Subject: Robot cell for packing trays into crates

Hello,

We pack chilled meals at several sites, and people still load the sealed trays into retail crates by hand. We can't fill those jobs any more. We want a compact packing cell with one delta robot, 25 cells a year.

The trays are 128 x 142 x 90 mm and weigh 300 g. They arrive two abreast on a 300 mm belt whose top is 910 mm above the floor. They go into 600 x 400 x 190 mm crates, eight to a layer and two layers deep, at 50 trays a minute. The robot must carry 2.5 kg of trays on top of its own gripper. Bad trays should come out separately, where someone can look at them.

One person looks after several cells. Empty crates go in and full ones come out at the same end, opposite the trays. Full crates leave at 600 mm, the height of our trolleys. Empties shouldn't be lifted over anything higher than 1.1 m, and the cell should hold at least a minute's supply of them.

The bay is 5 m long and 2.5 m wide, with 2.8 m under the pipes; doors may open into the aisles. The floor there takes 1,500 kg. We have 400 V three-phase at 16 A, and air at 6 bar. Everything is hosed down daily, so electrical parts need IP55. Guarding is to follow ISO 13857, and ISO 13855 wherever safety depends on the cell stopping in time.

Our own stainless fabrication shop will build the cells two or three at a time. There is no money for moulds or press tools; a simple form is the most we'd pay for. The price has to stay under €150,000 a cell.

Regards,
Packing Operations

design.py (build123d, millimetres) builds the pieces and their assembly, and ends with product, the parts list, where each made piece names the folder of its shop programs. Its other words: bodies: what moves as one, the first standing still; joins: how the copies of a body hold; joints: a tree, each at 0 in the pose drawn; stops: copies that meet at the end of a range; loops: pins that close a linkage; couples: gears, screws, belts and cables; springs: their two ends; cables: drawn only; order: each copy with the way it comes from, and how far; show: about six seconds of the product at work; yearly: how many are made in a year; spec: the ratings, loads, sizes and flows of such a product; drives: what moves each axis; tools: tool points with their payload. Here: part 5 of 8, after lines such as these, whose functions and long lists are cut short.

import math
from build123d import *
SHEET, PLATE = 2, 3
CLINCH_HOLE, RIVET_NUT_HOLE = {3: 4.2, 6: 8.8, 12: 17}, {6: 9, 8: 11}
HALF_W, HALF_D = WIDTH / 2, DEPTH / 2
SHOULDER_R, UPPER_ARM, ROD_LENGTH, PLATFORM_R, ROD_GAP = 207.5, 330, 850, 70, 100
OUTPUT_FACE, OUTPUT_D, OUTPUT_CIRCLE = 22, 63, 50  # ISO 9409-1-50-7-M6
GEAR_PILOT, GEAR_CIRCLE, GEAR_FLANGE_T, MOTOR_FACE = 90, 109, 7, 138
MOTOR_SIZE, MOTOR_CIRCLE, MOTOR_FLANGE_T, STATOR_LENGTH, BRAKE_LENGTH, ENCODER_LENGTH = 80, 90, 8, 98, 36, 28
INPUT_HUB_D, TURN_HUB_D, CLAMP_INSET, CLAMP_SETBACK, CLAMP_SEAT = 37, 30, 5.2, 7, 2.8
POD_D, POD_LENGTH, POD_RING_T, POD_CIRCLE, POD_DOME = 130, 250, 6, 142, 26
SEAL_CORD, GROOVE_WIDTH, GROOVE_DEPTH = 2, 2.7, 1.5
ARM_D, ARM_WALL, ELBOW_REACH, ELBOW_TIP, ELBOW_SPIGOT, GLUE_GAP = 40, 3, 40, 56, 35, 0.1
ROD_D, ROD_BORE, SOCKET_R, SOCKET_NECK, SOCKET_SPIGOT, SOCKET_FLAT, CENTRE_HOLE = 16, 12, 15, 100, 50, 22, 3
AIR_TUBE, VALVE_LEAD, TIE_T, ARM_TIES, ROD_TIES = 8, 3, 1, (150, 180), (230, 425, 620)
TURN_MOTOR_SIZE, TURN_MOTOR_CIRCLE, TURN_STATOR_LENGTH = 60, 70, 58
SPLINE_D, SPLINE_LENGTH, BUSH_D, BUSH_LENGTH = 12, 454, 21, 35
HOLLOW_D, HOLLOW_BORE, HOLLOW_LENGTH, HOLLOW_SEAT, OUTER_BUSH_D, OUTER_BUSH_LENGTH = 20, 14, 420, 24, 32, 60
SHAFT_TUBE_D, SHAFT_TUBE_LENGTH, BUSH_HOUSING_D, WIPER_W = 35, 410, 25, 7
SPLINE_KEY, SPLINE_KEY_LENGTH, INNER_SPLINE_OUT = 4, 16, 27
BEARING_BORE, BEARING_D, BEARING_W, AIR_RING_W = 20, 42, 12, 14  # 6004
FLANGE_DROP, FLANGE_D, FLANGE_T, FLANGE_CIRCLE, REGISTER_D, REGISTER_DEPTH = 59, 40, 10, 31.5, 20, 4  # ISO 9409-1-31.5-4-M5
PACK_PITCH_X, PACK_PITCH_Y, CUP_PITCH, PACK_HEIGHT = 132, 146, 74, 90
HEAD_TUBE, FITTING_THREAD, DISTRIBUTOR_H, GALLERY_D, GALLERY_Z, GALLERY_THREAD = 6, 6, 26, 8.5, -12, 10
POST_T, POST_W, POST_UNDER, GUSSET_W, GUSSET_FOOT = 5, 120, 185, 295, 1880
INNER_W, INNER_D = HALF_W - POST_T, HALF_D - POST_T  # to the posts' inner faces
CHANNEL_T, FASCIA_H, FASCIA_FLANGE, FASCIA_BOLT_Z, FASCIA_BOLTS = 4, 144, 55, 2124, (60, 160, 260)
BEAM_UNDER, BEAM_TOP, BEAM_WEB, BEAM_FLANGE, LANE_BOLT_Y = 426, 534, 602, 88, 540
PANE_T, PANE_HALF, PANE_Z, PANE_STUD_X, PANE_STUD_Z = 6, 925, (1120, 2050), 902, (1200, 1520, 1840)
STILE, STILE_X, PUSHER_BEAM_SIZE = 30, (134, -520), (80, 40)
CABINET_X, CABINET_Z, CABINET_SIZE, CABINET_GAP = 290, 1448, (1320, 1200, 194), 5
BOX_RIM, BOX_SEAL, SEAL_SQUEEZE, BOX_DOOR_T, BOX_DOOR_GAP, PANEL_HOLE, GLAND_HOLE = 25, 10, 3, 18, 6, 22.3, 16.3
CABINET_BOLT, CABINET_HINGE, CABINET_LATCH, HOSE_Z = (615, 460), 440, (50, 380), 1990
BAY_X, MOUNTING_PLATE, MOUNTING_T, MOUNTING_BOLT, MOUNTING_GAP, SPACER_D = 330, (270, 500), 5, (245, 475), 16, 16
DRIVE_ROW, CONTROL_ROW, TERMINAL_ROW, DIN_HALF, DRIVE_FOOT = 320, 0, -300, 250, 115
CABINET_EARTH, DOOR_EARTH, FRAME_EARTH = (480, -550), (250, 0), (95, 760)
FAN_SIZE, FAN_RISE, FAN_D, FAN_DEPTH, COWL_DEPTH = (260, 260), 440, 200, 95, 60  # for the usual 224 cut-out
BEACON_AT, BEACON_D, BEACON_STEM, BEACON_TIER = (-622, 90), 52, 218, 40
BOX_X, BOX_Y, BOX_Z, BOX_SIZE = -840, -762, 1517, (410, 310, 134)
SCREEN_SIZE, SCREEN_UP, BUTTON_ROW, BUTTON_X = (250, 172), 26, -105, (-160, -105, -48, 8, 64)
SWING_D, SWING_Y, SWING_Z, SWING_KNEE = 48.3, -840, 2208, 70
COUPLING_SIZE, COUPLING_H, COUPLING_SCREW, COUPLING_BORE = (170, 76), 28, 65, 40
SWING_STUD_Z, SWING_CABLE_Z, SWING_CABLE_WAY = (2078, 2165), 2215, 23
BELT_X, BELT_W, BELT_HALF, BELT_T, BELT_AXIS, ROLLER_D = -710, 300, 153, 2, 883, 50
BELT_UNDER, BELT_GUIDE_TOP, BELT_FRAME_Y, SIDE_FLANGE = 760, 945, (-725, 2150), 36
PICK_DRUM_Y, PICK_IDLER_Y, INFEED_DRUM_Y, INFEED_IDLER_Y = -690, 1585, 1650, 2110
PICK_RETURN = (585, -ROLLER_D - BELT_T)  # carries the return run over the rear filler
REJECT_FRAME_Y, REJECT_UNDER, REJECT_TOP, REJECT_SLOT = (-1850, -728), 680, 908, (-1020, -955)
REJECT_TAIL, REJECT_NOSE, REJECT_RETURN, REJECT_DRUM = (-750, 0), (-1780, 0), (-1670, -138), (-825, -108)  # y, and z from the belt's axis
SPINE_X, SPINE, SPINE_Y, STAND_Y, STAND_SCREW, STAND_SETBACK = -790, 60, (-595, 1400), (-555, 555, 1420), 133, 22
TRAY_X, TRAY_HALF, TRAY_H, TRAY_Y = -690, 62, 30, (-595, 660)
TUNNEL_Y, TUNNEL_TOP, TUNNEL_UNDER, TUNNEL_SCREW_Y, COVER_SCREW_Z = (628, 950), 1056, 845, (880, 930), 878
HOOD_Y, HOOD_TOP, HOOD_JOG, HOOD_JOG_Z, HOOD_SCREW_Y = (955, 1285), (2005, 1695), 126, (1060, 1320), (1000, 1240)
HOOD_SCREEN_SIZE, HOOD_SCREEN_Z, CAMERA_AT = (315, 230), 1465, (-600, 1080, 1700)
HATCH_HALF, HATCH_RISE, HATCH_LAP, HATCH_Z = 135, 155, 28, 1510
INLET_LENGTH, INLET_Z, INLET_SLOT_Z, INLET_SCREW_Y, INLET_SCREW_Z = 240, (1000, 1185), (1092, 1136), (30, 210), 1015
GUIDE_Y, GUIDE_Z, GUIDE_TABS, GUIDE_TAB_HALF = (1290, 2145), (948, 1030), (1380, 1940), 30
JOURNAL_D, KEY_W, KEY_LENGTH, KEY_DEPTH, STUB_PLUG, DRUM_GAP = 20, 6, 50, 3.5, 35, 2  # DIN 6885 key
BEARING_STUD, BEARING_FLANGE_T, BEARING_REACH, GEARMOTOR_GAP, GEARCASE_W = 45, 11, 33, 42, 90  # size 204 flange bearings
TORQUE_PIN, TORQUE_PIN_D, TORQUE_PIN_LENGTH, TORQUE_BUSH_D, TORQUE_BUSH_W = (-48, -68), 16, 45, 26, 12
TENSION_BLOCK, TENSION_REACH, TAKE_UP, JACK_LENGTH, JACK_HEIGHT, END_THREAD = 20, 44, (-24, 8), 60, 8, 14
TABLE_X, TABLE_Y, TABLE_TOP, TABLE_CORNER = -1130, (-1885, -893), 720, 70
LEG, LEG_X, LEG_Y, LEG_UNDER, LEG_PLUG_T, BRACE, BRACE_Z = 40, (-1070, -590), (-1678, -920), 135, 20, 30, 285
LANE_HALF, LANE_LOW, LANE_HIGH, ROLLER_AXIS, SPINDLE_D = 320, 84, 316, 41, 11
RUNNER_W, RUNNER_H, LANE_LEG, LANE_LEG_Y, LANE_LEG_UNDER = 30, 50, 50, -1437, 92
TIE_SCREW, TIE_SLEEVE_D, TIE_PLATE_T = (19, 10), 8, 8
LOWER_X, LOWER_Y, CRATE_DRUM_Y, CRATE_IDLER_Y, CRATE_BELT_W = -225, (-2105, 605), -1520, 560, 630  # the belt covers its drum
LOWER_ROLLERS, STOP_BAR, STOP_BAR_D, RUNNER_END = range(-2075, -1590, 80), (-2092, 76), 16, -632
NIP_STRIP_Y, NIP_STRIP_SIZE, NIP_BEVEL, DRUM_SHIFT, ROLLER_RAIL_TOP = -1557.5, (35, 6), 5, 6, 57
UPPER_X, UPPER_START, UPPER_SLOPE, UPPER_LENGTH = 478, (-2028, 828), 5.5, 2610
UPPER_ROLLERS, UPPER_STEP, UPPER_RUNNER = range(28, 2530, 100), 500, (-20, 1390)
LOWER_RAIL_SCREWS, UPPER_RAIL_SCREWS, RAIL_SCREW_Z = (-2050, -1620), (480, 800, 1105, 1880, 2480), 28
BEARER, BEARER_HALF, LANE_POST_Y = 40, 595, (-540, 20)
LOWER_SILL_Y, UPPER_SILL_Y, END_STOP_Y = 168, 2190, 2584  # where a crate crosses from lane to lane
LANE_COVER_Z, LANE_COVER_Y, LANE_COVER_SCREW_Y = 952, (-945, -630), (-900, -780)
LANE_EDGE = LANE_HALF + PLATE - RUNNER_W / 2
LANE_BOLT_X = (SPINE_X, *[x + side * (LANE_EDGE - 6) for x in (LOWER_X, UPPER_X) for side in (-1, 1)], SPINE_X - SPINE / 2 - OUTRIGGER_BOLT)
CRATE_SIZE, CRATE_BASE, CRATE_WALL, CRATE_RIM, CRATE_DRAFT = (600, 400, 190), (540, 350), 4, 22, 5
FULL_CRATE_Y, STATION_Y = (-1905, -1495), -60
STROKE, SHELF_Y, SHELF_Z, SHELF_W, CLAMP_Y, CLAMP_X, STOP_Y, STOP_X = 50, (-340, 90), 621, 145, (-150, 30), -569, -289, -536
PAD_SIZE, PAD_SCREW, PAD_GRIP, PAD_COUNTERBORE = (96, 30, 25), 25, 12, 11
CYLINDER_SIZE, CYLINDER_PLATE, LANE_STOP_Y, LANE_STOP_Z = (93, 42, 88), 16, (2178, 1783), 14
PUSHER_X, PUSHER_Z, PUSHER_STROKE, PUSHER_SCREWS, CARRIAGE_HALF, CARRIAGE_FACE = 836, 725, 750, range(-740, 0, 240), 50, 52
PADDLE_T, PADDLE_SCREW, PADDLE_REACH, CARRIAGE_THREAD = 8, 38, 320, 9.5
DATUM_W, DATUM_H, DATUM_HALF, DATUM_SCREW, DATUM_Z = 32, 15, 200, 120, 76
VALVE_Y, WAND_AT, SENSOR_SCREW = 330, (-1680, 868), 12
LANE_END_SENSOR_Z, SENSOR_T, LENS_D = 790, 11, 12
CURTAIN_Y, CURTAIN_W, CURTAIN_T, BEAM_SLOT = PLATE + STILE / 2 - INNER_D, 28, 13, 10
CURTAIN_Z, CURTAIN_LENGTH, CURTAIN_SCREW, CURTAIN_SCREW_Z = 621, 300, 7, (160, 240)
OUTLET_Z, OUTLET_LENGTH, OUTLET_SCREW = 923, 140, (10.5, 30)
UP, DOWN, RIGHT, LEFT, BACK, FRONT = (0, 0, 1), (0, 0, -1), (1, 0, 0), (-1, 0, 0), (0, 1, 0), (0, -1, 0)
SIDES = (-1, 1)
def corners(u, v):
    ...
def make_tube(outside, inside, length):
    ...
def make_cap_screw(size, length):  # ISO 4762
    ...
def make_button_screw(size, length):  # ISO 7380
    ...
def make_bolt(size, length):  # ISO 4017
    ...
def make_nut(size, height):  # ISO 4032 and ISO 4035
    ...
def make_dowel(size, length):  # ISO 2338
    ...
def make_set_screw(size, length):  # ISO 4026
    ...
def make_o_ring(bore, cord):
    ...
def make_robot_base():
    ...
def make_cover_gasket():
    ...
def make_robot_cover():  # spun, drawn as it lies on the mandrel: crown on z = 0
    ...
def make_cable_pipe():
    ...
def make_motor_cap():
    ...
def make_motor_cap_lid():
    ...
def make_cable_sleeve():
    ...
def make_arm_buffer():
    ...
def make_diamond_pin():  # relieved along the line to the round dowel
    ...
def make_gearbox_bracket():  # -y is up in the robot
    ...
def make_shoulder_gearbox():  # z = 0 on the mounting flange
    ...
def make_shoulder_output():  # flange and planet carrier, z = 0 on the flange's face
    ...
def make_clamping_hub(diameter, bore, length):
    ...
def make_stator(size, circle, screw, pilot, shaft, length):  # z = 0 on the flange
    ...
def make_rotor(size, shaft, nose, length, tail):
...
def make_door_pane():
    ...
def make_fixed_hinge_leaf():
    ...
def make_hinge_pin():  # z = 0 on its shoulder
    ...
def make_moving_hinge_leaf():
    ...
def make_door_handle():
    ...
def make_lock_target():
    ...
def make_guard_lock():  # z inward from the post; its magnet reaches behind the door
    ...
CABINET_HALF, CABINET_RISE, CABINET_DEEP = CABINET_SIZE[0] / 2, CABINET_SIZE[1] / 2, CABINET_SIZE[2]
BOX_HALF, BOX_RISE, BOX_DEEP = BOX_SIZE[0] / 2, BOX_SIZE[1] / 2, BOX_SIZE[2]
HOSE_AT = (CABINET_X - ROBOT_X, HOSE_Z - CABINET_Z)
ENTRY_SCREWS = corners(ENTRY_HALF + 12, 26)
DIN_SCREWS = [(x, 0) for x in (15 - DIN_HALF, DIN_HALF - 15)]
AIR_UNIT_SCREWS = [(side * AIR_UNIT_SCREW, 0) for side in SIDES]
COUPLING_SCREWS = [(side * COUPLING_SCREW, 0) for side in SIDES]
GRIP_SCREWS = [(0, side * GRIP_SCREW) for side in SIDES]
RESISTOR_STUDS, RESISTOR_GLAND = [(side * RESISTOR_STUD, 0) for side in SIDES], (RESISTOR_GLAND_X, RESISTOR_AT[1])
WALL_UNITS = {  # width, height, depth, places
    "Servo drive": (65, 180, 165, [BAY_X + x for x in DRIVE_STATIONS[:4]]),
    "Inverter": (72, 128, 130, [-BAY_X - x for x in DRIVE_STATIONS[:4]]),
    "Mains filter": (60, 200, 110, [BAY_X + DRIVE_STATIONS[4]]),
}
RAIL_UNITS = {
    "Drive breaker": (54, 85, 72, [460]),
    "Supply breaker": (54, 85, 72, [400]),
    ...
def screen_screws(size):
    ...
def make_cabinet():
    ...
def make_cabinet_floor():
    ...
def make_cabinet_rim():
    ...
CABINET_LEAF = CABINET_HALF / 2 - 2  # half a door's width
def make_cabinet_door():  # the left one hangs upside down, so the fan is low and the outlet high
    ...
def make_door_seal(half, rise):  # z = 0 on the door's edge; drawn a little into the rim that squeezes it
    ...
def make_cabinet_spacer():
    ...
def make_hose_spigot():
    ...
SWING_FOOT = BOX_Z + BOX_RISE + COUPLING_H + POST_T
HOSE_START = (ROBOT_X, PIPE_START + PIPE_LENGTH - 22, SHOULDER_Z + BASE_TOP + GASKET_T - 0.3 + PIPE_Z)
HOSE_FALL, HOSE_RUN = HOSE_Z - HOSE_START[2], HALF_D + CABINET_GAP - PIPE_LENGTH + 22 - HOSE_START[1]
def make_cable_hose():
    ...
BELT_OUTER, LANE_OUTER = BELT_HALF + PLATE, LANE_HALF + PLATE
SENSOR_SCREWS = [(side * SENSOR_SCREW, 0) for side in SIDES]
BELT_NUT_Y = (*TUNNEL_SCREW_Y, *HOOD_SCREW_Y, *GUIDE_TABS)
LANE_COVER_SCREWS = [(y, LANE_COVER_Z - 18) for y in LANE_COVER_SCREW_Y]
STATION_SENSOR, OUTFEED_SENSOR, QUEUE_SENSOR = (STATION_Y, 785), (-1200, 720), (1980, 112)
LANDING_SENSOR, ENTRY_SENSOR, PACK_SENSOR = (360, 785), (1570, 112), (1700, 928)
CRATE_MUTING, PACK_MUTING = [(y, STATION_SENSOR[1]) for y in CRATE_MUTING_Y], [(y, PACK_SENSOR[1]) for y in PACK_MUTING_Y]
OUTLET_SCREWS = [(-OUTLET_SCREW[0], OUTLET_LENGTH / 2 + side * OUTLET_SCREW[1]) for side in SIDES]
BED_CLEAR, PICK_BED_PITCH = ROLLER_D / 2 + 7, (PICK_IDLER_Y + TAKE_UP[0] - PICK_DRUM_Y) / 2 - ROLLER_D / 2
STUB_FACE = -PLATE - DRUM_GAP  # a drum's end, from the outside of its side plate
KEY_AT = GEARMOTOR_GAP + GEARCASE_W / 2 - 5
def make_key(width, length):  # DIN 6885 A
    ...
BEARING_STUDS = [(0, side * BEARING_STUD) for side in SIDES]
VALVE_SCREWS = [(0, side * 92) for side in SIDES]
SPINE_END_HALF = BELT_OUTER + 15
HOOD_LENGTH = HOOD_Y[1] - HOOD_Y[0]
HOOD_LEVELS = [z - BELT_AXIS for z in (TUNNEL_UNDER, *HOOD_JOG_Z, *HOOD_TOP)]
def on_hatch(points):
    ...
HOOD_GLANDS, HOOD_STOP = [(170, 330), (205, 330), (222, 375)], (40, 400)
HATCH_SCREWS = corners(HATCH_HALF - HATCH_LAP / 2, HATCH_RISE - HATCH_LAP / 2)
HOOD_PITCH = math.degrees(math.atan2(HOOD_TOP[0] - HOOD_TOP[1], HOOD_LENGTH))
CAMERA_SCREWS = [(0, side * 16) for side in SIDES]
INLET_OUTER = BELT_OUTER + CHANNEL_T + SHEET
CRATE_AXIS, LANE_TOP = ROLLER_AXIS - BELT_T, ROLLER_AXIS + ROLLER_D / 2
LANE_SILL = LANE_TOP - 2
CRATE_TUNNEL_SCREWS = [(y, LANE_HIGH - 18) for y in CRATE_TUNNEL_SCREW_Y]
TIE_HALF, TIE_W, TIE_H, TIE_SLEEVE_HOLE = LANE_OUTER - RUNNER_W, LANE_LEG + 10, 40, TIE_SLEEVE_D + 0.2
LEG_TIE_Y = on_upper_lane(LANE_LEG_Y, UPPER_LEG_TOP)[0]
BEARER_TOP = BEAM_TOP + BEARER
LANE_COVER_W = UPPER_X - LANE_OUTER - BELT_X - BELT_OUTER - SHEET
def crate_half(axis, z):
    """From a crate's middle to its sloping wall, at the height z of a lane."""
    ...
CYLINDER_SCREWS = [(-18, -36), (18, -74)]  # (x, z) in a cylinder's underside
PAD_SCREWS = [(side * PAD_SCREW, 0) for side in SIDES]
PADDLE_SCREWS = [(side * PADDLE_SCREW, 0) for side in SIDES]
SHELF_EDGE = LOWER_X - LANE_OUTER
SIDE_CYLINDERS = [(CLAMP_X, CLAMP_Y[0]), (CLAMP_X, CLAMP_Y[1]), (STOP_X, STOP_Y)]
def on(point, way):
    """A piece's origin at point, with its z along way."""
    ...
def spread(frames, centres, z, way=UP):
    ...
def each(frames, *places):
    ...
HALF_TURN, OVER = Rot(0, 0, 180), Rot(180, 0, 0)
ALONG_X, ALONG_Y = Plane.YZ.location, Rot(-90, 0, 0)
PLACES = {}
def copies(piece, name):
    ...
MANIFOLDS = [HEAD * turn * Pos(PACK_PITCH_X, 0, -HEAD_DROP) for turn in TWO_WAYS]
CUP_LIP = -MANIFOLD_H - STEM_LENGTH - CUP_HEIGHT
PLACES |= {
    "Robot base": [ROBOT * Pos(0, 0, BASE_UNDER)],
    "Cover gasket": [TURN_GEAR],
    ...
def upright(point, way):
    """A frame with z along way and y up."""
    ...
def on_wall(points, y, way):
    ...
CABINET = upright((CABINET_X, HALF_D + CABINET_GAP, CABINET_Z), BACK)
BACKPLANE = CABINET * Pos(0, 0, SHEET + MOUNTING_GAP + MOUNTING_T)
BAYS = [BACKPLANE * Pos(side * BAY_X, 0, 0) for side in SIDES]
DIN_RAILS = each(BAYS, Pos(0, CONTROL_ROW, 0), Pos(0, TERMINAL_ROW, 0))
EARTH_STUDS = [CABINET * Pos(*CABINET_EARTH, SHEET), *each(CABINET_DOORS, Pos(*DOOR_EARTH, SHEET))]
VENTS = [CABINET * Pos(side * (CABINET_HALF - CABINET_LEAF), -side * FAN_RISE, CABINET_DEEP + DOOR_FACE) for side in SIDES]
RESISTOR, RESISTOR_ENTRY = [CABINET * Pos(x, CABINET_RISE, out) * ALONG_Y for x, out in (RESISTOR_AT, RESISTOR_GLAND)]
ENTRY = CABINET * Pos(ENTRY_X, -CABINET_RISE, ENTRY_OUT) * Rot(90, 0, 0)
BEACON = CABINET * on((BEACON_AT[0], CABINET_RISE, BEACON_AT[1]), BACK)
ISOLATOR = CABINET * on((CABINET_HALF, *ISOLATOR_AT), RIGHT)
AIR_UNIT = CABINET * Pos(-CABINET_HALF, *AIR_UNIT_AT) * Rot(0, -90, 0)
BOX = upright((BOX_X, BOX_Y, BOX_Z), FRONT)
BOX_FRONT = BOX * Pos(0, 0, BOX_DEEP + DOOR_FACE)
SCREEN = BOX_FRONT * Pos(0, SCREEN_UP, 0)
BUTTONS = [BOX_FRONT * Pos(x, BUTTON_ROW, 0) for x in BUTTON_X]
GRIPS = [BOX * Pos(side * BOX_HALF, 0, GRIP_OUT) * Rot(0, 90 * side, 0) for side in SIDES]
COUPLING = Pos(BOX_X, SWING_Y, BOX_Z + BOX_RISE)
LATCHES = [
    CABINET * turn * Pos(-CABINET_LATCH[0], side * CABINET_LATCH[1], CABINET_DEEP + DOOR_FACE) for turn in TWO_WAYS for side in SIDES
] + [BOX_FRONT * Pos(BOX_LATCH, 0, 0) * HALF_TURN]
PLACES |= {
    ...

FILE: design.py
    "Cabinet bolt": spread([CABINET], corners(*CABINET_BOLT), 2 * SHEET),
    "Cabinet nut": spread([CABINET], corners(*CABINET_BOLT), -CABINET_GAP - POST_T, DOWN),
    "Hose spigot": [CABINET * Pos(*HOSE_AT, 0)],
    "Spigot nut": [CABINET * Pos(*HOSE_AT, SHEET)],
    "Cable hose": [Pos(HOSE_START)],
    "Hose clamp": [Pos(HOSE_START) * Pos(0, y, z) * ALONG_Y * Rot(0, 0, 90) for y, z in ((11, 0), (HOSE_RUN - 11, HOSE_FALL))],
    "Mounting stud": spread(BAYS, corners(*MOUNTING_BOLT), -MOUNTING_T - MOUNTING_GAP),
    "Mounting spacer": spread(BAYS, corners(*MOUNTING_BOLT), -MOUNTING_T - MOUNTING_GAP),
    "Mounting plate": each(BAYS, Pos(0, 0, -MOUNTING_T)),
    "Mounting nut": spread(BAYS, corners(*MOUNTING_BOLT), 0),
    "Earth stud": EARTH_STUDS,
    "Earth nut": EARTH_STUDS,
    **{name: [on((HALF_W - FRAME_EARTH[0], HALF_D, FRAME_EARTH[1]), BACK)] for name in ("Frame earth stud", "Frame earth nut")},
    **{name: [BACKPLANE * Pos(x, DRIVE_ROW, 0) for x in unit[3]] for name, unit in WALL_UNITS.items()},
    "Drive screw": [
        BACKPLANE * Pos(x, DRIVE_ROW + side * DRIVE_FOOT, PLATE) for unit in WALL_UNITS.values() for x in unit[3] for side in SIDES
    ],
    "Braking resistor": [RESISTOR],
    "Resistor stud": spread([RESISTOR], RESISTOR_STUDS, 0),
    "Resistor cap nut": spread([RESISTOR], RESISTOR_STUDS, PANE_T),
    "Resistor gland": [RESISTOR_ENTRY],
    "Resistor gland nut": [RESISTOR_ENTRY * on((0, 0, -SHEET), DOWN)],
    "Outlet filter": VENTS[:1],
    "Filter fan": VENTS[1:],
    "Filter screw": spread(VENTS, screen_screws(FAN_SIZE), -SHEET, DOWN),
    "DIN rail": DIN_RAILS,
    "DIN rail screw": spread(DIN_RAILS, DIN_SCREWS, 1),
    **{
        name: [BACKPLANE * Pos(x, TERMINAL_ROW if name == "Terminal strip" else CONTROL_ROW, 0) for x in unit[3]]
        for name, unit in RAIL_UNITS.items()
    },
    "Cable entry plate": [ENTRY],
    "Entry plate screw": spread([ENTRY], ENTRY_SCREWS, -SHEET, DOWN),
    "Isolator": [ISOLATOR],
    "Latch barrel": LATCHES,
    "Latch cam": LATCHES,
    "Latch nut": each(LATCHES, on((0, 0, -SHEET), DOWN)),
    "Panel nut": each([BEACON, ISOLATOR], on((0, 0, -SHEET), DOWN)),
    "Beacon stem": [BEACON],
    **{
        name: [BEACON * Pos(0, 0, BEACON_STEM + k * BEACON_TIER)]
        for k, name in enumerate(("Blue lamp", "Green lamp", "Amber lamp", "Red lamp", "Beacon cap"))
    },
    **{name: [AIR_UNIT] for name in ("Air unit", "Air regulator bonnet", "Air filter bowl", "Pressure switch")},
    "Air unit screw": spread([AIR_UNIT], AIR_UNIT_SCREWS, -SHEET, DOWN),
    "Operator box": [BOX],
    "Operator box rim": [BOX * Pos(0, 0, BOX_DEEP)],
    "Operator box door": [BOX_FRONT * Rot(0, 180, 0)],
    "Operator box seal": [BOX_FRONT * Rot(0, 180, 0) * Pos(0, 0, BOX_DOOR_T)],
    "Operator screen": [SCREEN],
    "Operator screen glass": [SCREEN],
    "Operator screen screw": spread([SCREEN], screen_screws(SCREEN_SIZE), -SHEET, DOWN),
    "Push button": [BUTTONS[0], *BUTTONS[3:]],
    "Emergency stop button": [BUTTONS[1]],
    "Reset button": [BUTTONS[2]],
    "Button nut": each(BUTTONS, on((0, 0, -SHEET), DOWN)),
    "Box grip": GRIPS,
    "Grip screw": spread(GRIPS, GRIP_SCREWS, -SHEET, DOWN),
    "Coupling block": [COUPLING],
    "Swing arm flange": [COUPLING * Pos(0, 0, COUPLING_H)],

    "Coupling bolt": spread([COUPLING], COUPLING_SCREWS, COUPLING_H + POST_T),
    "Coupling nut": spread([COUPLING], COUPLING_SCREWS, -SHEET, DOWN),
    "Swing arm drop": [Pos(BOX_X, SWING_Y, SWING_FOOT) * Rot(0, 0, 90)],
    "Swing arm knee": [Pos(BOX_X, SWING_Y, SWING_Z - SWING_KNEE) * Rot(-45, 0, 90)],
    "Swing arm reach": [Pos(BOX_X, SWING_Y + SWING_KNEE, SWING_Z) * Rot(-90, 0, 90)],
    "Swing arm bracket": [Pos(BOX_X, -HALF_D, FASCIA_BOLT_Z)],
    "Swing arm stud": on_wall([(BOX_X, z) for z in SWING_STUD_Z], -HALF_D, FRONT),
    "Swing arm nut": on_wall([(BOX_X, z) for z in SWING_STUD_Z], -HALF_D - POST_T, FRONT),
    "Swing arm grommet": [upright((BOX_X, -HALF_D - POST_T / 2, SWING_CABLE_Z), BACK)],
    "Swing arm gusset": [Pos(BOX_X + side * (SWING_D + PLATE) / 2, -HALF_D, FASCIA_BOLT_Z) for side in SIDES],
}


BELT = Pos(BELT_X, 0, BELT_AXIS)
HOOD = BELT * Pos(0, HOOD_Y[0], 0)
HOOD_SCREEN = upright((BELT_X - BELT_OUTER - SHEET + HOOD_JOG, sum(HOOD_Y) / 2, HOOD_SCREEN_Z), LEFT)
CAMERA = upright(CAMERA_AT, BACK)
LOWER = Pos(LOWER_X, 0, BEAM_TOP)
UPPER = Pos(UPPER_X, *UPPER_START) * Rot(-UPPER_SLOPE, 0, 0)
CONVEYORS = ["pick", "infeed", "reject", "crate"]
DRUMS = [  # centre, half the inner width, turn of the bearings, turn of the gearmotor
    (BELT * Pos(0, PICK_DRUM_Y, 0), BELT_HALF, 0, 0),
    (BELT * Pos(0, INFEED_DRUM_Y, 0), BELT_HALF, 0, 90),
    (BELT * Pos(0, *REJECT_DRUM), BELT_HALF, 0, 0),
    (LOWER * Pos(0, CRATE_DRUM_Y, CRATE_AXIS), LANE_HALF, 90, 0),
]
IDLERS = [  # centre, half the inner width, its conveyor, the way it is drawn up along y
    (BELT * Pos(0, PICK_IDLER_Y, 0), BELT_HALF, 0, 1),
    (BELT * Pos(0, INFEED_IDLER_Y, 0), BELT_HALF, 1, 1),
    (BELT * Pos(0, *REJECT_NOSE), BELT_HALF, 2, -1),
    (BELT * Pos(0, *REJECT_TAIL), BELT_HALF, 2, 0),
    (BELT * Pos(0, *REJECT_RETURN), BELT_HALF, 2, 0),
    (BELT * Pos(0, *PICK_RETURN), BELT_HALF, 0, 0),
    (LOWER * Pos(0, CRATE_IDLER_Y, CRATE_AXIS), LANE_HALF, 3, 1),
]


def outside(centre, half, side):
    """On the outer face of a side plate, z outward and y up."""
    return centre * upright((side * (half + PLATE), 0, 0), (side, 0, 0))


DRUM_BEARINGS = [outside(centre, half, side) * Rot(0, 0, turn) for centre, half, turn, _ in DRUMS for side in SIDES]
DRIVE_ENDS = [outside(centre, half, -1) * Rot(0, 0, turn) for centre, half, _, turn in DRUMS]
GEARMOTORS = each(DRIVE_ENDS, Pos(0, 0, GEARMOTOR_GAP))
TENSIONERS = [
    outside(centre, half, side) * Rot(0, 0, 90 + 90 * side * way) for centre, half, _, way in IDLERS if way for side in SIDES
]
ROLLERS = [lane * Pos(0, y, ROLLER_AXIS) * ALONG_X for lane, ys in ((LOWER, LOWER_ROLLERS), (UPPER, UPPER_ROLLERS)) for y in ys]
LEG_SPOTS = [(x, y) for x in LEG_X for y in LEG_Y]
LANE_LEG_SPOTS = [(LOWER_X, LANE_LEG_Y), (UPPER_X, LANE_LEG_Y)]
LEG_TIE_ENDS = [outside(UPPER * Pos(0, LEG_TIE_Y, -RUNNER_H / 2), LANE_HALF, side) for side in SIDES]
CLAMP_Z = SHELF_Z + CYLINDER_SIZE[1] / 2
CYLINDERS = [upright((x, y, CLAMP_Z), RIGHT) for x, y in SIDE_CYLINDERS] + [UPPER * Pos(0, y, LANE_STOP_Z) for y in LANE_STOP_Y]
STATION_X = LOWER_X + LANE_HALF - DATUM_W - crate_half(0, DATUM_Z + DATUM_H / 2)
CLAMPED = STATION_X - crate_half(0, CLAMP_Z + PAD_SIZE[1] / 2 - BEAM_TOP) - CLAMP_X - CYLINDER_PLATE - PAD_SIZE[2]
QUEUE_HEAD = LANE_STOP_Y[0] - PAD_SIZE[1] / 2 - crate_half(1, LANE_STOP_Z + STROKE + CYLINDER_PLATE + PAD_SIZE[2])
EXTENDED = (CLAMPED, CLAMPED, STROKE, STROKE, 0)  # the clamps are on the crate; the queue stop rises while the lane stop lets one go
SLIDES = [cylinder * Pos(0, 0, out) for cylinder, out in zip(CYLINDERS, EXTENDED)]
PUSHER = upright((PUSHER_X, INNER_D - PLATE, PUSHER_Z), FRONT) * HALF_TURN
PHOTOCELLS = [upright((BELT_X + BELT_OUTER, *at), RIGHT) for at in (STATION_SENSOR, OUTFEED_SENSOR, LANDING_SENSOR, *CRATE_MUTING)]
PHOTOCELLS += [upright((UPPER_X, INNER_D - PLATE, LANE_END_SENSOR_Z), FRONT)]
PACK_EYES = [upright((BELT_X + BELT_OUTER + SENSOR_T, *at), LEFT) for at in (PACK_SENSOR, *PACK_MUTING)]  # these look through a wall
LANE_EYES = [UPPER * upright((-LANE_OUTER - SENSOR_T, *at), RIGHT) for at in (QUEUE_SENSOR, ENTRY_SENSOR)]
CURTAINS = [upright((x, CURTAIN_Y, CURTAIN_Z), way) for x, way in ((BELT_X + BELT_OUTER, RIGHT), (STILE_X[0] - STILE / 2, LEFT))]
OUTLET_CURTAINS = [
    Pos(BELT_X, CURTAIN_Y, OUTLET_Z + OUTLET_LENGTH / 2) * Rot(0, turn, 0)
    * upright((-BELT_OUTER - SHEET - CURTAIN_T, 0, -OUTLET_LENGTH / 2), RIGHT) for turn in (0, 180)
]
LANE_STUDS = [(x, side * LANE_BOLT_Y) for x in LANE_BOLT_X[1:3] for side in SIDES]
CONVEYOR_BOLTS = [(x, side * LANE_BOLT_Y) for x in (LANE_BOLT_X[0], *LANE_BOLT_X[3:]) for side in SIDES]
INFEED_STOP = HOOD * on((HOOD_STOP[0], HOOD_LENGTH, HOOD_STOP[1]), BACK)
WAND = upright((BELT_X + BELT_OUTER, *WAND_AT), RIGHT)
VALVES = Pos(SPINE_X, VALVE_Y, BEAM_TOP + SPINE)
SPINE_END = Pos(BELT_X, SPINE_Y[1] + SPINE / 2, BEAM_TOP + SPINE / 2)
FULL_CRATES = [LOWER * Pos(0, y, LANE_TOP) for y in FULL_CRATE_Y]
LAYER = [(side * PACK_PITCH_X + x, y) for side in SIDES for x, y in PACK_SPOTS]


def belt_screws(stations, gauge=SHEET):
    return [on((BELT_X + side * (BELT_OUTER + gauge), y, COVER_SCREW_Z), (side, 0, 0)) for y in stations for side in SIDES]


def belt_nuts(side, stations, stands=()):
    in_web = [on((BELT_X + side * BELT_HALF, y, COVER_SCREW_Z), (-side, 0, 0)) for y in stations]
    return in_web + [Pos(BELT_X + side * STAND_SCREW, y + STAND_SETBACK, BELT_UNDER + PLATE) for y in stands]


SHEET_NUTS = {
    **{f"{hand} belt side-1": belt_nuts(side, BELT_NUT_Y, STAND_Y) for hand, side in zip(("Left", "Right"), SIDES)},
    **{f"{hand} reject side-1": belt_nuts(side, [-y for y in TUNNEL_SCREW_Y]) for hand, side in zip(("Left", "Right"), SIDES)},
    "Front tunnel-1": [on((BELT_X + BELT_OUTER, *at), LEFT) for at in LANE_COVER_SCREWS],
    "Left upper side-1": [on((UPPER_X - LANE_HALF, *at), RIGHT) for at in LANE_COVER_SCREWS],
    "Crate tunnel-1": [UPPER * on((side * (LANE_HALF - SHEET), *at), (-side, 0, 0)) for at in CRATE_TUNNEL_SCREWS for side in SIDES],
    "Hood back-1": each([HOOD], *on_wall(on_hatch(HATCH_SCREWS), HOOD_LENGTH - SHEET, FRONT)),
}
PLACES |= {
    **{
        name: [BELT]
        for name in (
            "Left belt side", "Right belt side", "Left reject side", "Right reject side", "Pick belt", "Infeed belt", "Reject belt"
        )
    },
    "Pick bed": [BELT * Pos(0, PICK_DRUM_Y + k * PICK_BED_PITCH, 0) for k in range(2)],
    "Infeed bed": [BELT * Pos(0, INFEED_DRUM_Y, 0)],
    "Reject bed": [BELT * Pos(0, *REJECT_NOSE)],
    "Crate bed": [LOWER * Pos(0, 0, CRATE_AXIS)],
    "Crate belt": [LOWER * Pos(0, 0, CRATE_AXIS)],
    "Belt drum": [end * on((0, 0, STUB_FACE - PLATE), DOWN) for end in DRIVE_ENDS[:3]],
    "Crate drum": [DRIVE_ENDS[3] * on((0, 0, STUB_FACE - PLATE), DOWN)],
    "Drum stub": DRUM_BEARINGS[1::2],
    "Drive stub": DRIVE_ENDS,
    "Drum key": each(DRIVE_ENDS, Pos(JOURNAL_D / 2 - KEY_DEPTH, 0, KEY_AT)),
    "Flange bearing": DRUM_BEARINGS,
    "Flange bearing insert": DRUM_BEARINGS,
    "Bearing set screw": each(DRUM_BEARINGS, on((0.01 - JOURNAL_D / 2 - 5, 0, BEARING_REACH - 3.5), LEFT)),
    "Bearing stud": spread(DRUM_BEARINGS, BEARING_STUDS, 0),
    "Bearing nut": spread(DRUM_BEARINGS, BEARING_STUDS, BEARING_FLANGE_T),
    "Belt gearmotor": GEARMOTORS[0:3:2],
    "Belt gearmotor shaft": GEARMOTORS[0:3:2],
    "Infeed gearmotor": [GEARMOTORS[1]],
    "Infeed gearmotor shaft": [GEARMOTORS[1]],
    "Crate gearmotor": [GEARMOTORS[3]],
    "Crate gearmotor shaft": [GEARMOTORS[3]],
    "Torque pin": spread(DRIVE_ENDS, [TORQUE_PIN], 0),
    "Torque bush": spread(GEARMOTORS, [TORQUE_PIN], -TORQUE_BUSH_W),
    "Shaft washer": each(GEARMOTORS, Pos(0, 0, GEARCASE_W + 1)),
    "Shaft bolt with thread lock": each(GEARMOTORS, Pos(0, 0, GEARCASE_W + 1 + PLATE)),
    "Belt idler spindle": [idler[0] * ALONG_X for idler in IDLERS[:-1]],
    "Belt idler": [idler[0] * ALONG_X for idler in IDLERS[:-1]],
    "Crate idler spindle": [IDLERS[-1][0] * ALONG_X],
    "Crate idler": [IDLERS[-1][0] * ALONG_X],
    "Idler screw with thread lock": [outside(centre, half, side) for centre, half, _, _ in IDLERS for side in SIDES],
    "Tension block": each(TENSIONERS, Pos(TENSION_REACH, 0, 0)),
    "Tension screw": each(TENSIONERS, on((6.5 + JACK_LENGTH, 0, JACK_HEIGHT), RIGHT)),
    "Tension lock nut": each(TENSIONERS, on((TENSION_REACH + TENSION_BLOCK / 2, 0, JACK_HEIGHT), RIGHT)),
    "Spine": [Pos(SPINE_X, SPINE_Y[0], BEAM_TOP + SPINE / 2) * ALONG_Y],
    "Outrigger": [upright((SPINE_X - SPINE / 2, side * LANE_BOLT_Y, BEAM_TOP + SPINE / 2), LEFT) for side in SIDES],
    "Spine end": [SPINE_END * Pos(-SPINE_END_HALF, 0, 0) * ALONG_X],
    "Spine cap": [SPINE_END * upright((side * SPINE_END_HALF, 0, 0), (side, 0, 0)) for side in SIDES],
    "Belt stand": [Pos(BELT_X, y, BEAM_TOP + SPINE) for y in STAND_Y],
    "Stand screw": [
        on((BELT_X + side * STAND_SCREW, y + STAND_SETBACK, BELT_UNDER - CHANNEL_T), DOWN) for y in STAND_Y for side in SIDES
    ],
    "Sheet nut": sum(SHEET_NUTS.values(), []),
    "Rivet nut": [Pos(x, y, BEAM_TOP) for x, y in CONVEYOR_BOLTS],
    "Conveyor screw": [on((x, y, BEAM_TOP - CHANNEL_T), DOWN) for x, y in CONVEYOR_BOLTS],
    "Lane stud": [on((x, y, BEAM_TOP), DOWN) for x, y in LANE_STUDS],
    "Lane nut": [on((x, y, BEAM_TOP - CHANNEL_T), DOWN) for x, y in LANE_STUDS],
    "Cable tray": [Pos(TRAY_X, 0, BEAM_TOP)],
    "Front tunnel": [BELT],
    "Rear tunnel": [BELT],
    "Tunnel screw": belt_screws([end * y for end in SIDES for y in TUNNEL_SCREW_Y]),
    **{name: [HOOD] for name in ("Left hood side", "Right hood side", "Hood front")},
    "Hood back": [HOOD * Pos(0, HOOD_LENGTH - SHEET, 0)],
    "Hood roof": [HOOD * Pos(HOOD_JOG, 0, HOOD_LEVELS[3]) * Rot(-HOOD_PITCH, 0, 0)],
    "Hood hatch": [Pos(BELT_X + HOOD_JOG, HOOD_Y[1], HATCH_Z)],
    "Hatch screw": each([HOOD], *on_wall(on_hatch(HATCH_SCREWS), HOOD_LENGTH + SHEET, BACK)),
    "Hood screw": belt_screws(HOOD_SCREW_Y),
    "Hood gland": each([HOOD], *on_wall(HOOD_GLANDS, HOOD_LENGTH, BACK)),
    "Gland nut": each([HOOD], *on_wall(HOOD_GLANDS, HOOD_LENGTH - SHEET, FRONT)),
    "Hood screen": [HOOD_SCREEN],
    "Hood screen glass": [HOOD_SCREEN],
    "Hood screen screw": spread([HOOD_SCREEN], screen_screws(HOOD_SCREEN_SIZE), -SHEET, DOWN),
    "Camera bracket": [Pos(BELT_X + HOOD_JOG, *CAMERA_AT[1:])],
    "Camera": [CAMERA],
    "Camera screw": spread([CAMERA], CAMERA_SCREWS, -SHEET, DOWN),
    "Infeed guide": [BELT * Pos(side * (BELT_OUTER + CHANNEL_T / 2), GUIDE_Y[0], 0) for side in SIDES],
    "Guide screw": belt_screws(GUIDE_TABS, CHANNEL_T),
    "Inlet cover": [BELT * Pos(0, GUIDE_Y[0], 0)],
    "Inlet cover screw": [
        on((BELT_X + side * INLET_OUTER, GUIDE_Y[0] + y, INLET_SCREW_Z), (side, 0, 0)) for y in INLET_SCREW_Y for side in SIDES
    ],
    "Side table": [Pos(BELT_X - BELT_OUTER, TABLE_Y[0], TABLE_TOP) * Rot(0, 180, 0)],
    "Table leg": [Pos(x, y, LEG_UNDER) for x, y in LEG_SPOTS[:2]],
    "Belt leg": [Pos(x, y, LEG_UNDER) for x, y in LEG_SPOTS[2:]],
    "Leg bar": [Pos(LEG_X[0] + LEG / 2, y, z) * ALONG_X for y in LEG_Y for z in (BRACE_Z, REJECT_UNDER - BRACE / 2)],
    "Leg plug": [Pos(x, y, LEG_UNDER - LEG_PLUG_T) for x, y in LEG_SPOTS],
    "Conveyor foot nut": [
        on((x, y, z - LEG_PLUG_T), DOWN) for spots, z in ((LEG_SPOTS, LEG_UNDER), (LANE_LEG_SPOTS, LANE_LEG_UNDER))
        for x, y in spots
    ],
    "Conveyor foot": [Pos(x, y, 0) * Rot(0, 0, 90 if y == LEG_Y[1] else -90) for x, y in LEG_SPOTS + LANE_LEG_SPOTS],
    "Photocell": [*PHOTOCELLS, *PACK_EYES, *LANE_EYES],
    "Wand switch": [WAND],
    "Sensor screw": spread([*PHOTOCELLS, WAND], SENSOR_SCREWS, SENSOR_T) + spread(PACK_EYES + LANE_EYES, SENSOR_SCREWS, 0, DOWN),
    "Light curtain": CURTAINS,
    "Outlet curtain": OUTLET_CURTAINS,
    "Curtain screw": spread(CURTAINS, CURTAIN_SCREWS, CURTAIN_T) + spread(OUTLET_CURTAINS, OUTLET_SCREWS, 0, DOWN),
    "Curtain nut": spread(OUTLET_CURTAINS, OUTLET_SCREWS, CURTAIN_T + SHEET),
    "Infeed emergency stop": [INFEED_STOP],
    "Infeed stop nut": [INFEED_STOP * on((0, 0, -SHEET), DOWN)],
    "Left lower side": [LOWER],
    "Right lower side": [LOWER],
    "Left upper side": [UPPER],
    "Right upper side": [UPPER],
    "Lower roller rail": [LOWER * Pos(side * (LANE_HALF - POST_T / 2), LOWER_ROLLERS[0], 0) for side in SIDES],
    "Upper roller rail": [UPPER * Pos(side * (LANE_HALF - POST_T / 2), UPPER_ROLLERS[0], 0) for side in SIDES],
    "Rail screw": [
        outside(lane * Pos(0, y, RAIL_SCREW_Z), LANE_HALF, side)
        for lane, ys in ((LOWER, LOWER_RAIL_SCREWS), (UPPER, UPPER_RAIL_SCREWS)) for y in ys for side in SIDES
    ],
    "Roller spindle": ROLLERS,
    "Gravity roller": ROLLERS,
    "Nip strip": [LOWER * Pos(0, NIP_STRIP_Y, ROLLER_RAIL_TOP) * ALONG_X],
    "Stop bar": [LOWER * Pos(0, *STOP_BAR) * ALONG_X],
    "Stop bar screw": [outside(LOWER * Pos(0, *STOP_BAR), LANE_HALF, side) for side in SIDES],
    "Lower runner": [LOWER * Pos(side * LANE_EDGE, LOWER_Y[0], -RUNNER_H / 2) * ALONG_Y for side in SIDES],
    "Upper runner": [UPPER * Pos(side * LANE_EDGE, UPPER_RUNNER[0], -RUNNER_H / 2) * ALONG_Y for side in SIDES],
    "Lane tie": [
        lane * Pos(-TIE_HALF, y, -RUNNER_H / 2) * ALONG_X
        for lane, ys in ((LOWER, (LOWER_Y[0] + 70, LANE_LEG_Y)), (UPPER, (UPPER_RUNNER[0] + 32, LEG_TIE_Y))) for y in ys
    ],
    "Tie end plate": each(LEG_TIE_ENDS, Pos(0, 0, -RUNNER_W)),
    "Runner sleeve": spread(LEG_TIE_ENDS, corners(*TIE_SCREW), -RUNNER_W),
    "Runner screw": spread(LEG_TIE_ENDS, corners(*TIE_SCREW), 0),
    "Lower lane leg": [Pos(*LANE_LEG_SPOTS[0], LANE_LEG_UNDER)],
    "Upper lane leg": [Pos(*LANE_LEG_SPOTS[1], LANE_LEG_UNDER)],
    "Lane leg plug": [Pos(x, y, LANE_LEG_UNDER - LEG_PLUG_T) for x, y in LANE_LEG_SPOTS],
    "Lane bearer": [Pos(x, -BEARER_HALF, BEAM_TOP + BEARER / 2) * ALONG_Y for x in LANE_BOLT_X[3:5]],
    "Front lane post": [Pos(x, LANE_POST_Y[0], BEARER_TOP) for x in LANE_BOLT_X[3:5]],
    "Rear lane post": [Pos(x, LANE_POST_Y[1], BEARER_TOP) for x in LANE_BOLT_X[3:5]],
    "Lane end stop": [UPPER * Pos(-LANE_OUTER, END_STOP_Y, LANE_SILL + BRACE / 2) * ALONG_X],
    "Lane floor": [UPPER],
    "Lane cover": [Pos(UPPER_X - LANE_OUTER, LANE_COVER_Y[0], LANE_COVER_Z) * Rot(0, 180, 0)],
    "Lane cover screw": [
        on((UPPER_X - LANE_OUTER - x, *at), way) for x, way in ((SHEET, LEFT), (LANE_COVER_W - SHEET, RIGHT))
        for at in LANE_COVER_SCREWS
    ],
    "Crate tunnel": [UPPER * Pos(0, 0, LANE_HIGH) * Rot(0, 180, 0)],
    "Crate tunnel screw": [outside(UPPER * Pos(0, *at), LANE_HALF, side) for at in CRATE_TUNNEL_SCREWS for side in SIDES],
    "Guided cylinder": CYLINDERS,
    "Cylinder slide": SLIDES,
    "Cylinder screw": each(CYLINDERS, *on_wall(CYLINDER_SCREWS, -CYLINDER_SIZE[1] / 2 - PLATE, FRONT)),
    "Crate pad": each(SLIDES, Pos(0, 0, CYLINDER_PLATE)),
    "Pad screw": spread(SLIDES, PAD_SCREWS, CYLINDER_PLATE + PAD_GRIP),
    "Cylinder shelf": [Pos(SHELF_EDGE, 0, SHELF_Z)],
    "Stop bracket": [UPPER * Pos(0, y - CYLINDER_SIZE[1] / 2, 0) for y in LANE_STOP_Y],
    "Datum strip": [LOWER * Pos(LANE_HALF, STATION_Y, DATUM_Z)],
    "Datum screw": [LOWER * on((LANE_OUTER, STATION_Y + side * DATUM_SCREW, DATUM_Z), RIGHT) for side in SIDES],
    "Rodless cylinder": [PUSHER],
    "Pusher carriage": [PUSHER],
    "Pusher screw": spread([PUSHER], [(-x, 0) for x in PUSHER_SCREWS], -2 * PLATE, DOWN),
    "Paddle plate": [PUSHER * Pos(0, 0, CARRIAGE_FACE)],
    "Pusher paddle": [PUSHER * Pos(0, 0, CARRIAGE_FACE + PADDLE_T)],
    "Paddle screw with thread lock": spread([PUSHER], PADDLE_SCREWS, CARRIAGE_FACE + PADDLE_T),
    "Valve block": [VALVES],
    "Valve rivet nut": spread([VALVES], VALVE_SCREWS, 0, DOWN),
    "Valve screw": spread([VALVES], VALVE_SCREWS, PANE_T),
    "Crate": [
        *FULL_CRATES, Pos(STATION_X, STATION_Y, BEAM_TOP + LANE_TOP),
        *[UPPER * Pos(0, QUEUE_HEAD - k * (CRATE_SIZE[1] + 0.5), LANE_TOP) for k in range(5)]
    ],
    "Pack": [crate * Pos(x, y, CRATE_WALL + n * PACK_HEIGHT) for n in (1, 2) for crate in FULL_CRATES for x, y in LAYER],
    "Lifted pack": spread(MANIFOLDS, [(side * PACK_PITCH_X / 2, 0) for side in SIDES], CUP_LIP),
}

if __name__ == "__main__":
    assembly = Compound(children=[
        *copies(make_robot_base(), "Robot base"),  # Robot base
        *copies(make_cover_gasket(), "Cover gasket"),  # Cover gasket
        *copies(make_robot_cover(), "Robot cover"),  # Robot cover
        *copies(make_cable_pipe(), "Cable pipe"),  # Cable pipe
        *copies(make_motor_cap(), "Motor cap"),  # Motor cap
        *copies(make_motor_cap_lid(), "Motor cap lid"),  # Motor cap lid
        *copies(make_button_screw(5, 12), "Cover screw"),  # Cover screw
        *copies(make_cable_sleeve(), "Cable sleeve"),  # Cable sleeve
        *copies(make_arm_buffer(), "Arm buffer"),  # Arm buffer
        *copies(make_gearbox_bracket(), "Gearbox bracket"),  # Gearbox bracket
        *copies(make_dowel(6, 20), "Bracket dowel"),  # Bracket dowel
        *copies(make_diamond_pin(), "Diamond pin"),  # Diamond pin
        *copies(make_cap_screw(8, 35), "Bracket screw"),  # Bracket screw
        *copies(make_shoulder_gearbox(), "Shoulder gearbox"),  # Shoulder gearbox
        *copies(make_tube(72, 50, 12), "Shoulder output bearing"),  # Shoulder output bearing
        *copies(make_shoulder_output(), "Shoulder output"),  # Shoulder output
        *copies(make_clamping_hub(INPUT_HUB_D, 19, 43), "Shoulder input hub"),  # Shoulder input hub
        *copies(make_tube(GEAR_PILOT + 0.3, OUTPUT_D - 0.6, 10), "Shoulder shaft seal"),  # Shoulder shaft seal
        *copies(make_cap_screw(5, 16), "Gearbox screw"),  # Gearbox screw
        *copies(make_stator(MOTOR_SIZE, MOTOR_CIRCLE, 6, 70, 19, STATOR_LENGTH), "Shoulder stator"),  # Shoulder stator
        *copies(make_rotor(MOTOR_SIZE, 19, 35, STATOR_LENGTH, BRAKE_LENGTH + 6), "Shoulder rotor"),  # Shoulder rotor
        *copies(make_shoulder_brake(), "Shoulder brake"),  # Shoulder brake
        *copies(make_motor_encoder(MOTOR_SIZE, ENCODER_LENGTH), "Shoulder encoder"),  # Shoulder encoder
        *copies(make_cap_screw(6, 20), "Motor screw"),  # Motor screw
        *copies(make_o_ring(POD_D, SEAL_CORD), "Pod seal"),  # Pod seal
        *copies(make_pod_ring(), "Pod ring"),  # Pod ring
        *copies(make_pod_tube(), "Pod tube"),  # Pod tube
        *copies(make_pod_end(), "Pod end"),  # Pod end
        *copies(make_cap_screw(4, 30), "Pod screw"),  # Pod screw
        *copies(make_arm_hub(), "Arm hub"),  # Arm hub
        *copies(make_dowel(6, 20), "Hub dowel"),  # Hub dowel
        *copies(make_cap_screw(6, 25), "Hub screw"),  # Hub screw
        *copies(make_hub_cap(), "Hub cap"),  # Hub cap
        *copies(make_arm_tube(), "Arm tube"),  # Arm tube
        *copies(make_dowel(6, 50), "Arm pin"),  # Arm pin
        *copies(make_elbow(), "Elbow"),  # Elbow
        *copies(make_ball_bar(), "Ball bar"),  # Ball bar
        *copies(make_ball_stud(), "Ball stud"),  # Ball stud
        *copies(make_tube(ROD_D, ROD_BORE, ROD_LENGTH - 2 * SOCKET_NECK), "Rod"),  # Rod
        *copies(make_rod_socket(), "Rod socket"),  # Rod socket
        *copies(make_socket_liner(), "Socket liner"),  # Socket liner
        *copies(make_spring_pin(), "Spring pin"),  # Spring pin
        *copies(make_rod_spring(), "Rod spring"),  # Rod spring
        *copies(make_tube_tie(ARM_D), "Arm tie"),  # Arm tie
        *copies(make_tube_tie(ROD_D), "Rod tie"),  # Rod tie
        *copies(make_rotation_gearbox(), "Rotation gearbox"),  # Rotation gearbox
        *copies(make_rotation_output(), "Rotation output"),  # Rotation output
        *copies(make_clamping_hub(TURN_HUB_D, 11, 28), "Rotation input hub"),  # Rotation input hub
        *copies(make_cap_screw(5, 16), "Rotation gearbox screw"),  # Rotation gearbox screw
        *copies(make_stator(TURN_MOTOR_SIZE, TURN_MOTOR_CIRCLE, 4, 50, 11, TURN_STATOR_LENGTH), "Rotation stator"),  # Rotation stator
        *copies(make_rotor(TURN_MOTOR_SIZE, 11, 23, TURN_STATOR_LENGTH, 6), "Rotation rotor"),  # Rotation rotor
        *copies(make_motor_encoder(TURN_MOTOR_SIZE, 22), "Rotation encoder"),  # Rotation encoder
        *copies(make_cap_screw(4, 8), "Clamping screw"),  # Clamping screw
        *copies(make_button_screw(8, 8), "Access plug"),  # Access plug
        *copies(make_cap_screw(4, 16), "Rotation motor screw"),  # Rotation motor screw
        *copies(make_cardan_yoke(), "Cardan yoke"),  # Cardan yoke
        *copies(make_cardan_cross(), "Cardan cross"),  # Cardan cross
        *copies(make_dowel(4, 28), "Yoke pin"),  # Yoke pin
        *copies(make_dowel(4, 35), "Tube pin"),  # Tube pin
        *copies(make_shaft_tube(), "Shaft tube"),  # Shaft tube
        *copies(make_spline_bush(OUTER_BUSH_D, HOLLOW_D, OUTER_BUSH_LENGTH, SHAFT_TUBE_D), "Outer spline bush"),  # Outer spline bush
        *copies(make_tube(OUTER_BUSH_D + 0.3, HOLLOW_D - 0.6, WIPER_W), "Spline wiper"),  # Spline wiper
        *copies(make_hollow_spline(), "Hollow spline"),  # Hollow spline
        *copies(make_circlip(), "Spline circlip"),  # Spline circlip
        *copies(make_bush_housing(), "Bush housing"),  # Bush housing
        *copies(make_spline_bush(BUSH_D, SPLINE_D, BUSH_LENGTH, BUSH_HOUSING_D), "Spline bush"),  # Spline bush
        *copies(make_key(SPLINE_KEY, SPLINE_KEY_LENGTH), "Spline key"),  # Spline key
        *copies(make_spline_shaft(), "Spline shaft"),  # Spline shaft
        *copies(make_stop_washer(), "Stop washer"),  # Stop washer
        *copies(make_button_screw(5, 10), "Stop washer screw"),  # Stop washer screw
        *copies(make_platform(), "Platform"),  # Platform
        *copies(make_tube(BEARING_D, 27.1, BEARING_W), "Tool bearing outer ring"),  # Tool bearing outer ring
        *copies(make_tube(27, BEARING_BORE, BEARING_W), "Tool bearing inner ring"),  # Tool bearing inner ring
        *copies(make_air_ring(), "Air ring"),  # Air ring
        *copies(make_o_ring(BEARING_BORE, SEAL_CORD), "Air ring seal"),  # Air ring seal
        *copies(make_o_ring(38, SEAL_CORD), "Air ring outer seal"),  # Air ring outer seal
        *copies(make_vacuum_valve(), "Vacuum valve"),  # Vacuum valve
        *copies(make_air_fitting(8, AIR_TUBE), "Air fitting"),  # Air fitting
        *copies(make_bearing_cap(), "Bearing cap"),  # Bearing cap
        *copies(make_button_screw(4, 10), "Bearing cap screw"),  # Bearing cap screw
        *copies(make_tool_flange(), "Tool flange"),  # Tool flange
        *copies(make_dowel(5, 14), "Head dowel"),  # Head dowel
        *copies(make_o_ring(REGISTER_D - 2 * SEAL_CORD, SEAL_CORD), "Head seal"),  # Head seal
        *copies(make_head_hub(), "Head hub"),  # Head hub
        *copies(make_head_arch(), "Head arch"),  # Head arch
        *copies(make_head_pad(), "Head pad"),  # Head pad
        *copies(make_cap_screw(5, 50), "Head screw"),  # Head screw
        *copies(make_head_manifold(), "Head manifold"),  # Head manifold
        *copies(make_air_fitting(10, HEAD_TUBE), "Manifold fitting"),  # Manifold fitting
        *copies(make_set_screw(10, 8), "Gallery plug"),  # Gallery plug
        *copies(make_tube(10, 5.3, 1), "Manifold washer"),  # Manifold washer
        *copies(make_cap_screw(5, 40), "Manifold screw"),  # Manifold screw
        *copies(make_air_distributor(), "Air distributor"),  # Air distributor

        *copies(make_vacuum_ejector(), "Vacuum ejector"),  # Vacuum ejector
        *copies(make_cup_stem(), "Cup stem"),  # Cup stem
        *copies(make_suction_cup(), "Suction cup"),  # Suction cup
        *copies(make_corner_post(), "Corner post"),  # Corner post
        *copies(make_cabinet_post(), "Cabinet post"),  # Cabinet post
        *copies(make_opposite_post(), "Opposite post"),  # Opposite post
        *copies(make_foot_plate(), "Foot plate"),  # Foot plate
        *copies(make_levelling_foot(20, 235), "Main foot"),  # Main foot
        *copies(make_nut(20, 10), "Foot lock nut"),  # Foot lock nut
        *copies(make_end_fascia(), "End fascia"),  # End fascia
        *copies(make_side_fascia(), "Side fascia"),  # Side fascia
        *copies(make_name_plate(), "Name plate"),  # Name plate
        *copies(make_dome_bolt(), "Fascia bolt"),  # Fascia bolt
        *copies(make_clinch_nut(12), "Fascia nut"),  # Fascia nut
        *copies(make_cross_beam(), "Cross beam"),  # Cross beam
        *copies(make_beam_end_plate(), "Beam end plate"),  # Beam end plate
        *copies(make_dome_bolt(), "Beam bolt"),  # Beam bolt
        *copies(make_clinch_nut(12), "Beam nut"),  # Beam nut
        *copies(make_skirt(), "Skirt"),  # Skirt
        *copies(make_door_sill(), "Door sill"),  # Door sill
        *copies(make_window_rail(), "Window rail"),  # Window rail
        *copies(make_rear_window_rail(), "Rear window rail"),  # Rear window rail
        *copies(make_front_panel(), "Front panel"),  # Front panel
        *copies(make_rear_panel(), "Rear panel"),  # Rear panel
        *copies(make_front_stile(), "Front stile"),  # Front stile
        *copies(make_rear_stile(), "Rear stile"),  # Rear stile
        *copies(make_pusher_beam(), "Pusher beam"),  # Pusher beam
        *copies(make_rear_filler(), "Rear filler"),  # Rear filler
        *copies(make_button_screw(6, 12), "Panel screw"),  # Panel screw
        *copies(make_clinch_nut(6), "Panel clinch nut"),  # Panel clinch nut
        *copies(make_mullion(), "Mullion"),  # Mullion
        *copies(make_bridge_beam(), "Bridge beam"),  # Bridge beam
        *copies(make_bridge_tie(), "Bridge tie"),  # Bridge tie
        *copies(make_side_stub(), "Side stub"),  # Side stub
        *copies(make_end_stub(), "End stub"),  # End stub
        *copies(make_mount_pad(), "Mount pad"),  # Mount pad
        *copies(make_bolt(16, 40), "Robot bolt"),  # Robot bolt
        *copies(make_tube(30, 17, 3), "Robot washer"),  # Robot washer
        *copies(make_lifting_eye(), "Lifting eye"),  # Lifting eye
        *copies(make_tube(RIVET_NUT_HOLE[6], 6, 14), "Roof rivet nut"),  # Roof rivet nut
        *copies(make_roof_pane(), "Roof pane"),  # Roof pane
        *copies(make_pane_washer(), "Roof washer"),  # Roof washer
        *copies(make_button_screw(6, 20), "Roof screw"),  # Roof screw
        *copies(make_elbow_dome(), "Elbow dome"),  # Elbow dome
        *copies(make_pane_washer(), "Dome washer"),  # Dome washer
        *copies(make_button_screw(6, 16), "Dome screw"),  # Dome screw
        *copies(make_flanged_cap_nut(), "Dome cap nut"),  # Dome cap nut
        *copies(make_front_pane(), "Front pane"),  # Front pane
        *copies(make_infill_pane(), "Infill pane"),  # Infill pane
        *copies(make_pane_washer(), "Pane washer"),  # Pane washer
        *copies(make_button_screw(6, 25), "Glazing screw"),  # Glazing screw
        *copies(make_flanged_cap_nut(), "Glazing cap nut"),  # Glazing cap nut
        *copies(make_pane_cleat(), "Pane cleat"),  # Pane cleat
        *copies(make_clinch_nut(6), "Cleat nut"),  # Cleat nut
        *copies(make_button_screw(6, 16), "Cleat screw"),  # Cleat screw
        *copies(make_rear_pane(), "Rear pane"),  # Rear pane
        *copies(make_clinch_stud(6, 20, POST_T), "Frame stud"),  # Frame stud
        *copies(make_flanged_cap_nut(), "Frame cap nut"),  # Frame cap nut
        *copies(make_guard_door(), "Guard door"),  # Guard door
        *copies(make_door_pane(), "Door pane"),  # Door pane
        *copies(make_clinch_stud(6, 18, SHEET), "Door stud"),  # Door stud
        *copies(make_flanged_cap_nut(), "Door cap nut"),  # Door cap nut
        *copies(make_fixed_hinge_leaf(), "Fixed hinge leaf"),  # Fixed hinge leaf
        *copies(make_moving_hinge_leaf(), "Moving hinge leaf"),  # Moving hinge leaf
        *copies(make_hinge_pin(), "Hinge pin"),  # Hinge pin
        *copies(make_door_handle(), "Door handle"),  # Door handle
        *copies(make_lock_target(), "Lock target"),  # Lock target
        *copies(make_cap_screw(6, 20), "Handle screw"),  # Handle screw
        *copies(make_guard_lock(), "Guard lock"),  # Guard lock
        *copies(make_cabinet(), "Cabinet"),  # Cabinet
        *copies(make_cabinet_floor(), "Cabinet floor"),  # Cabinet floor
        *copies(make_cabinet_rim(), "Cabinet rim"),  # Cabinet rim
        *copies(make_cabinet_door(), "Cabinet door"),  # Cabinet door
        *copies(make_door_seal(CABINET_LEAF, CABINET_RISE), "Cabinet door seal"),  # Cabinet door seal
        *copies(make_cabinet_spacer(), "Cabinet spacer"),  # Cabinet spacer
        *copies(make_tube(25, 10.5, SHEET), "Sealing washer"),  # Sealing washer
        *copies(make_bolt(10, 25), "Cabinet bolt"),  # Cabinet bolt
        *copies(make_nut(10, 8.4), "Cabinet nut"),  # Cabinet nut
        *copies(make_hose_spigot(), "Hose spigot"),  # Hose spigot
        *copies(make_nut(40, 5), "Spigot nut"),  # Spigot nut
        *copies(make_cable_hose(), "Cable hose"),  # Cable hose
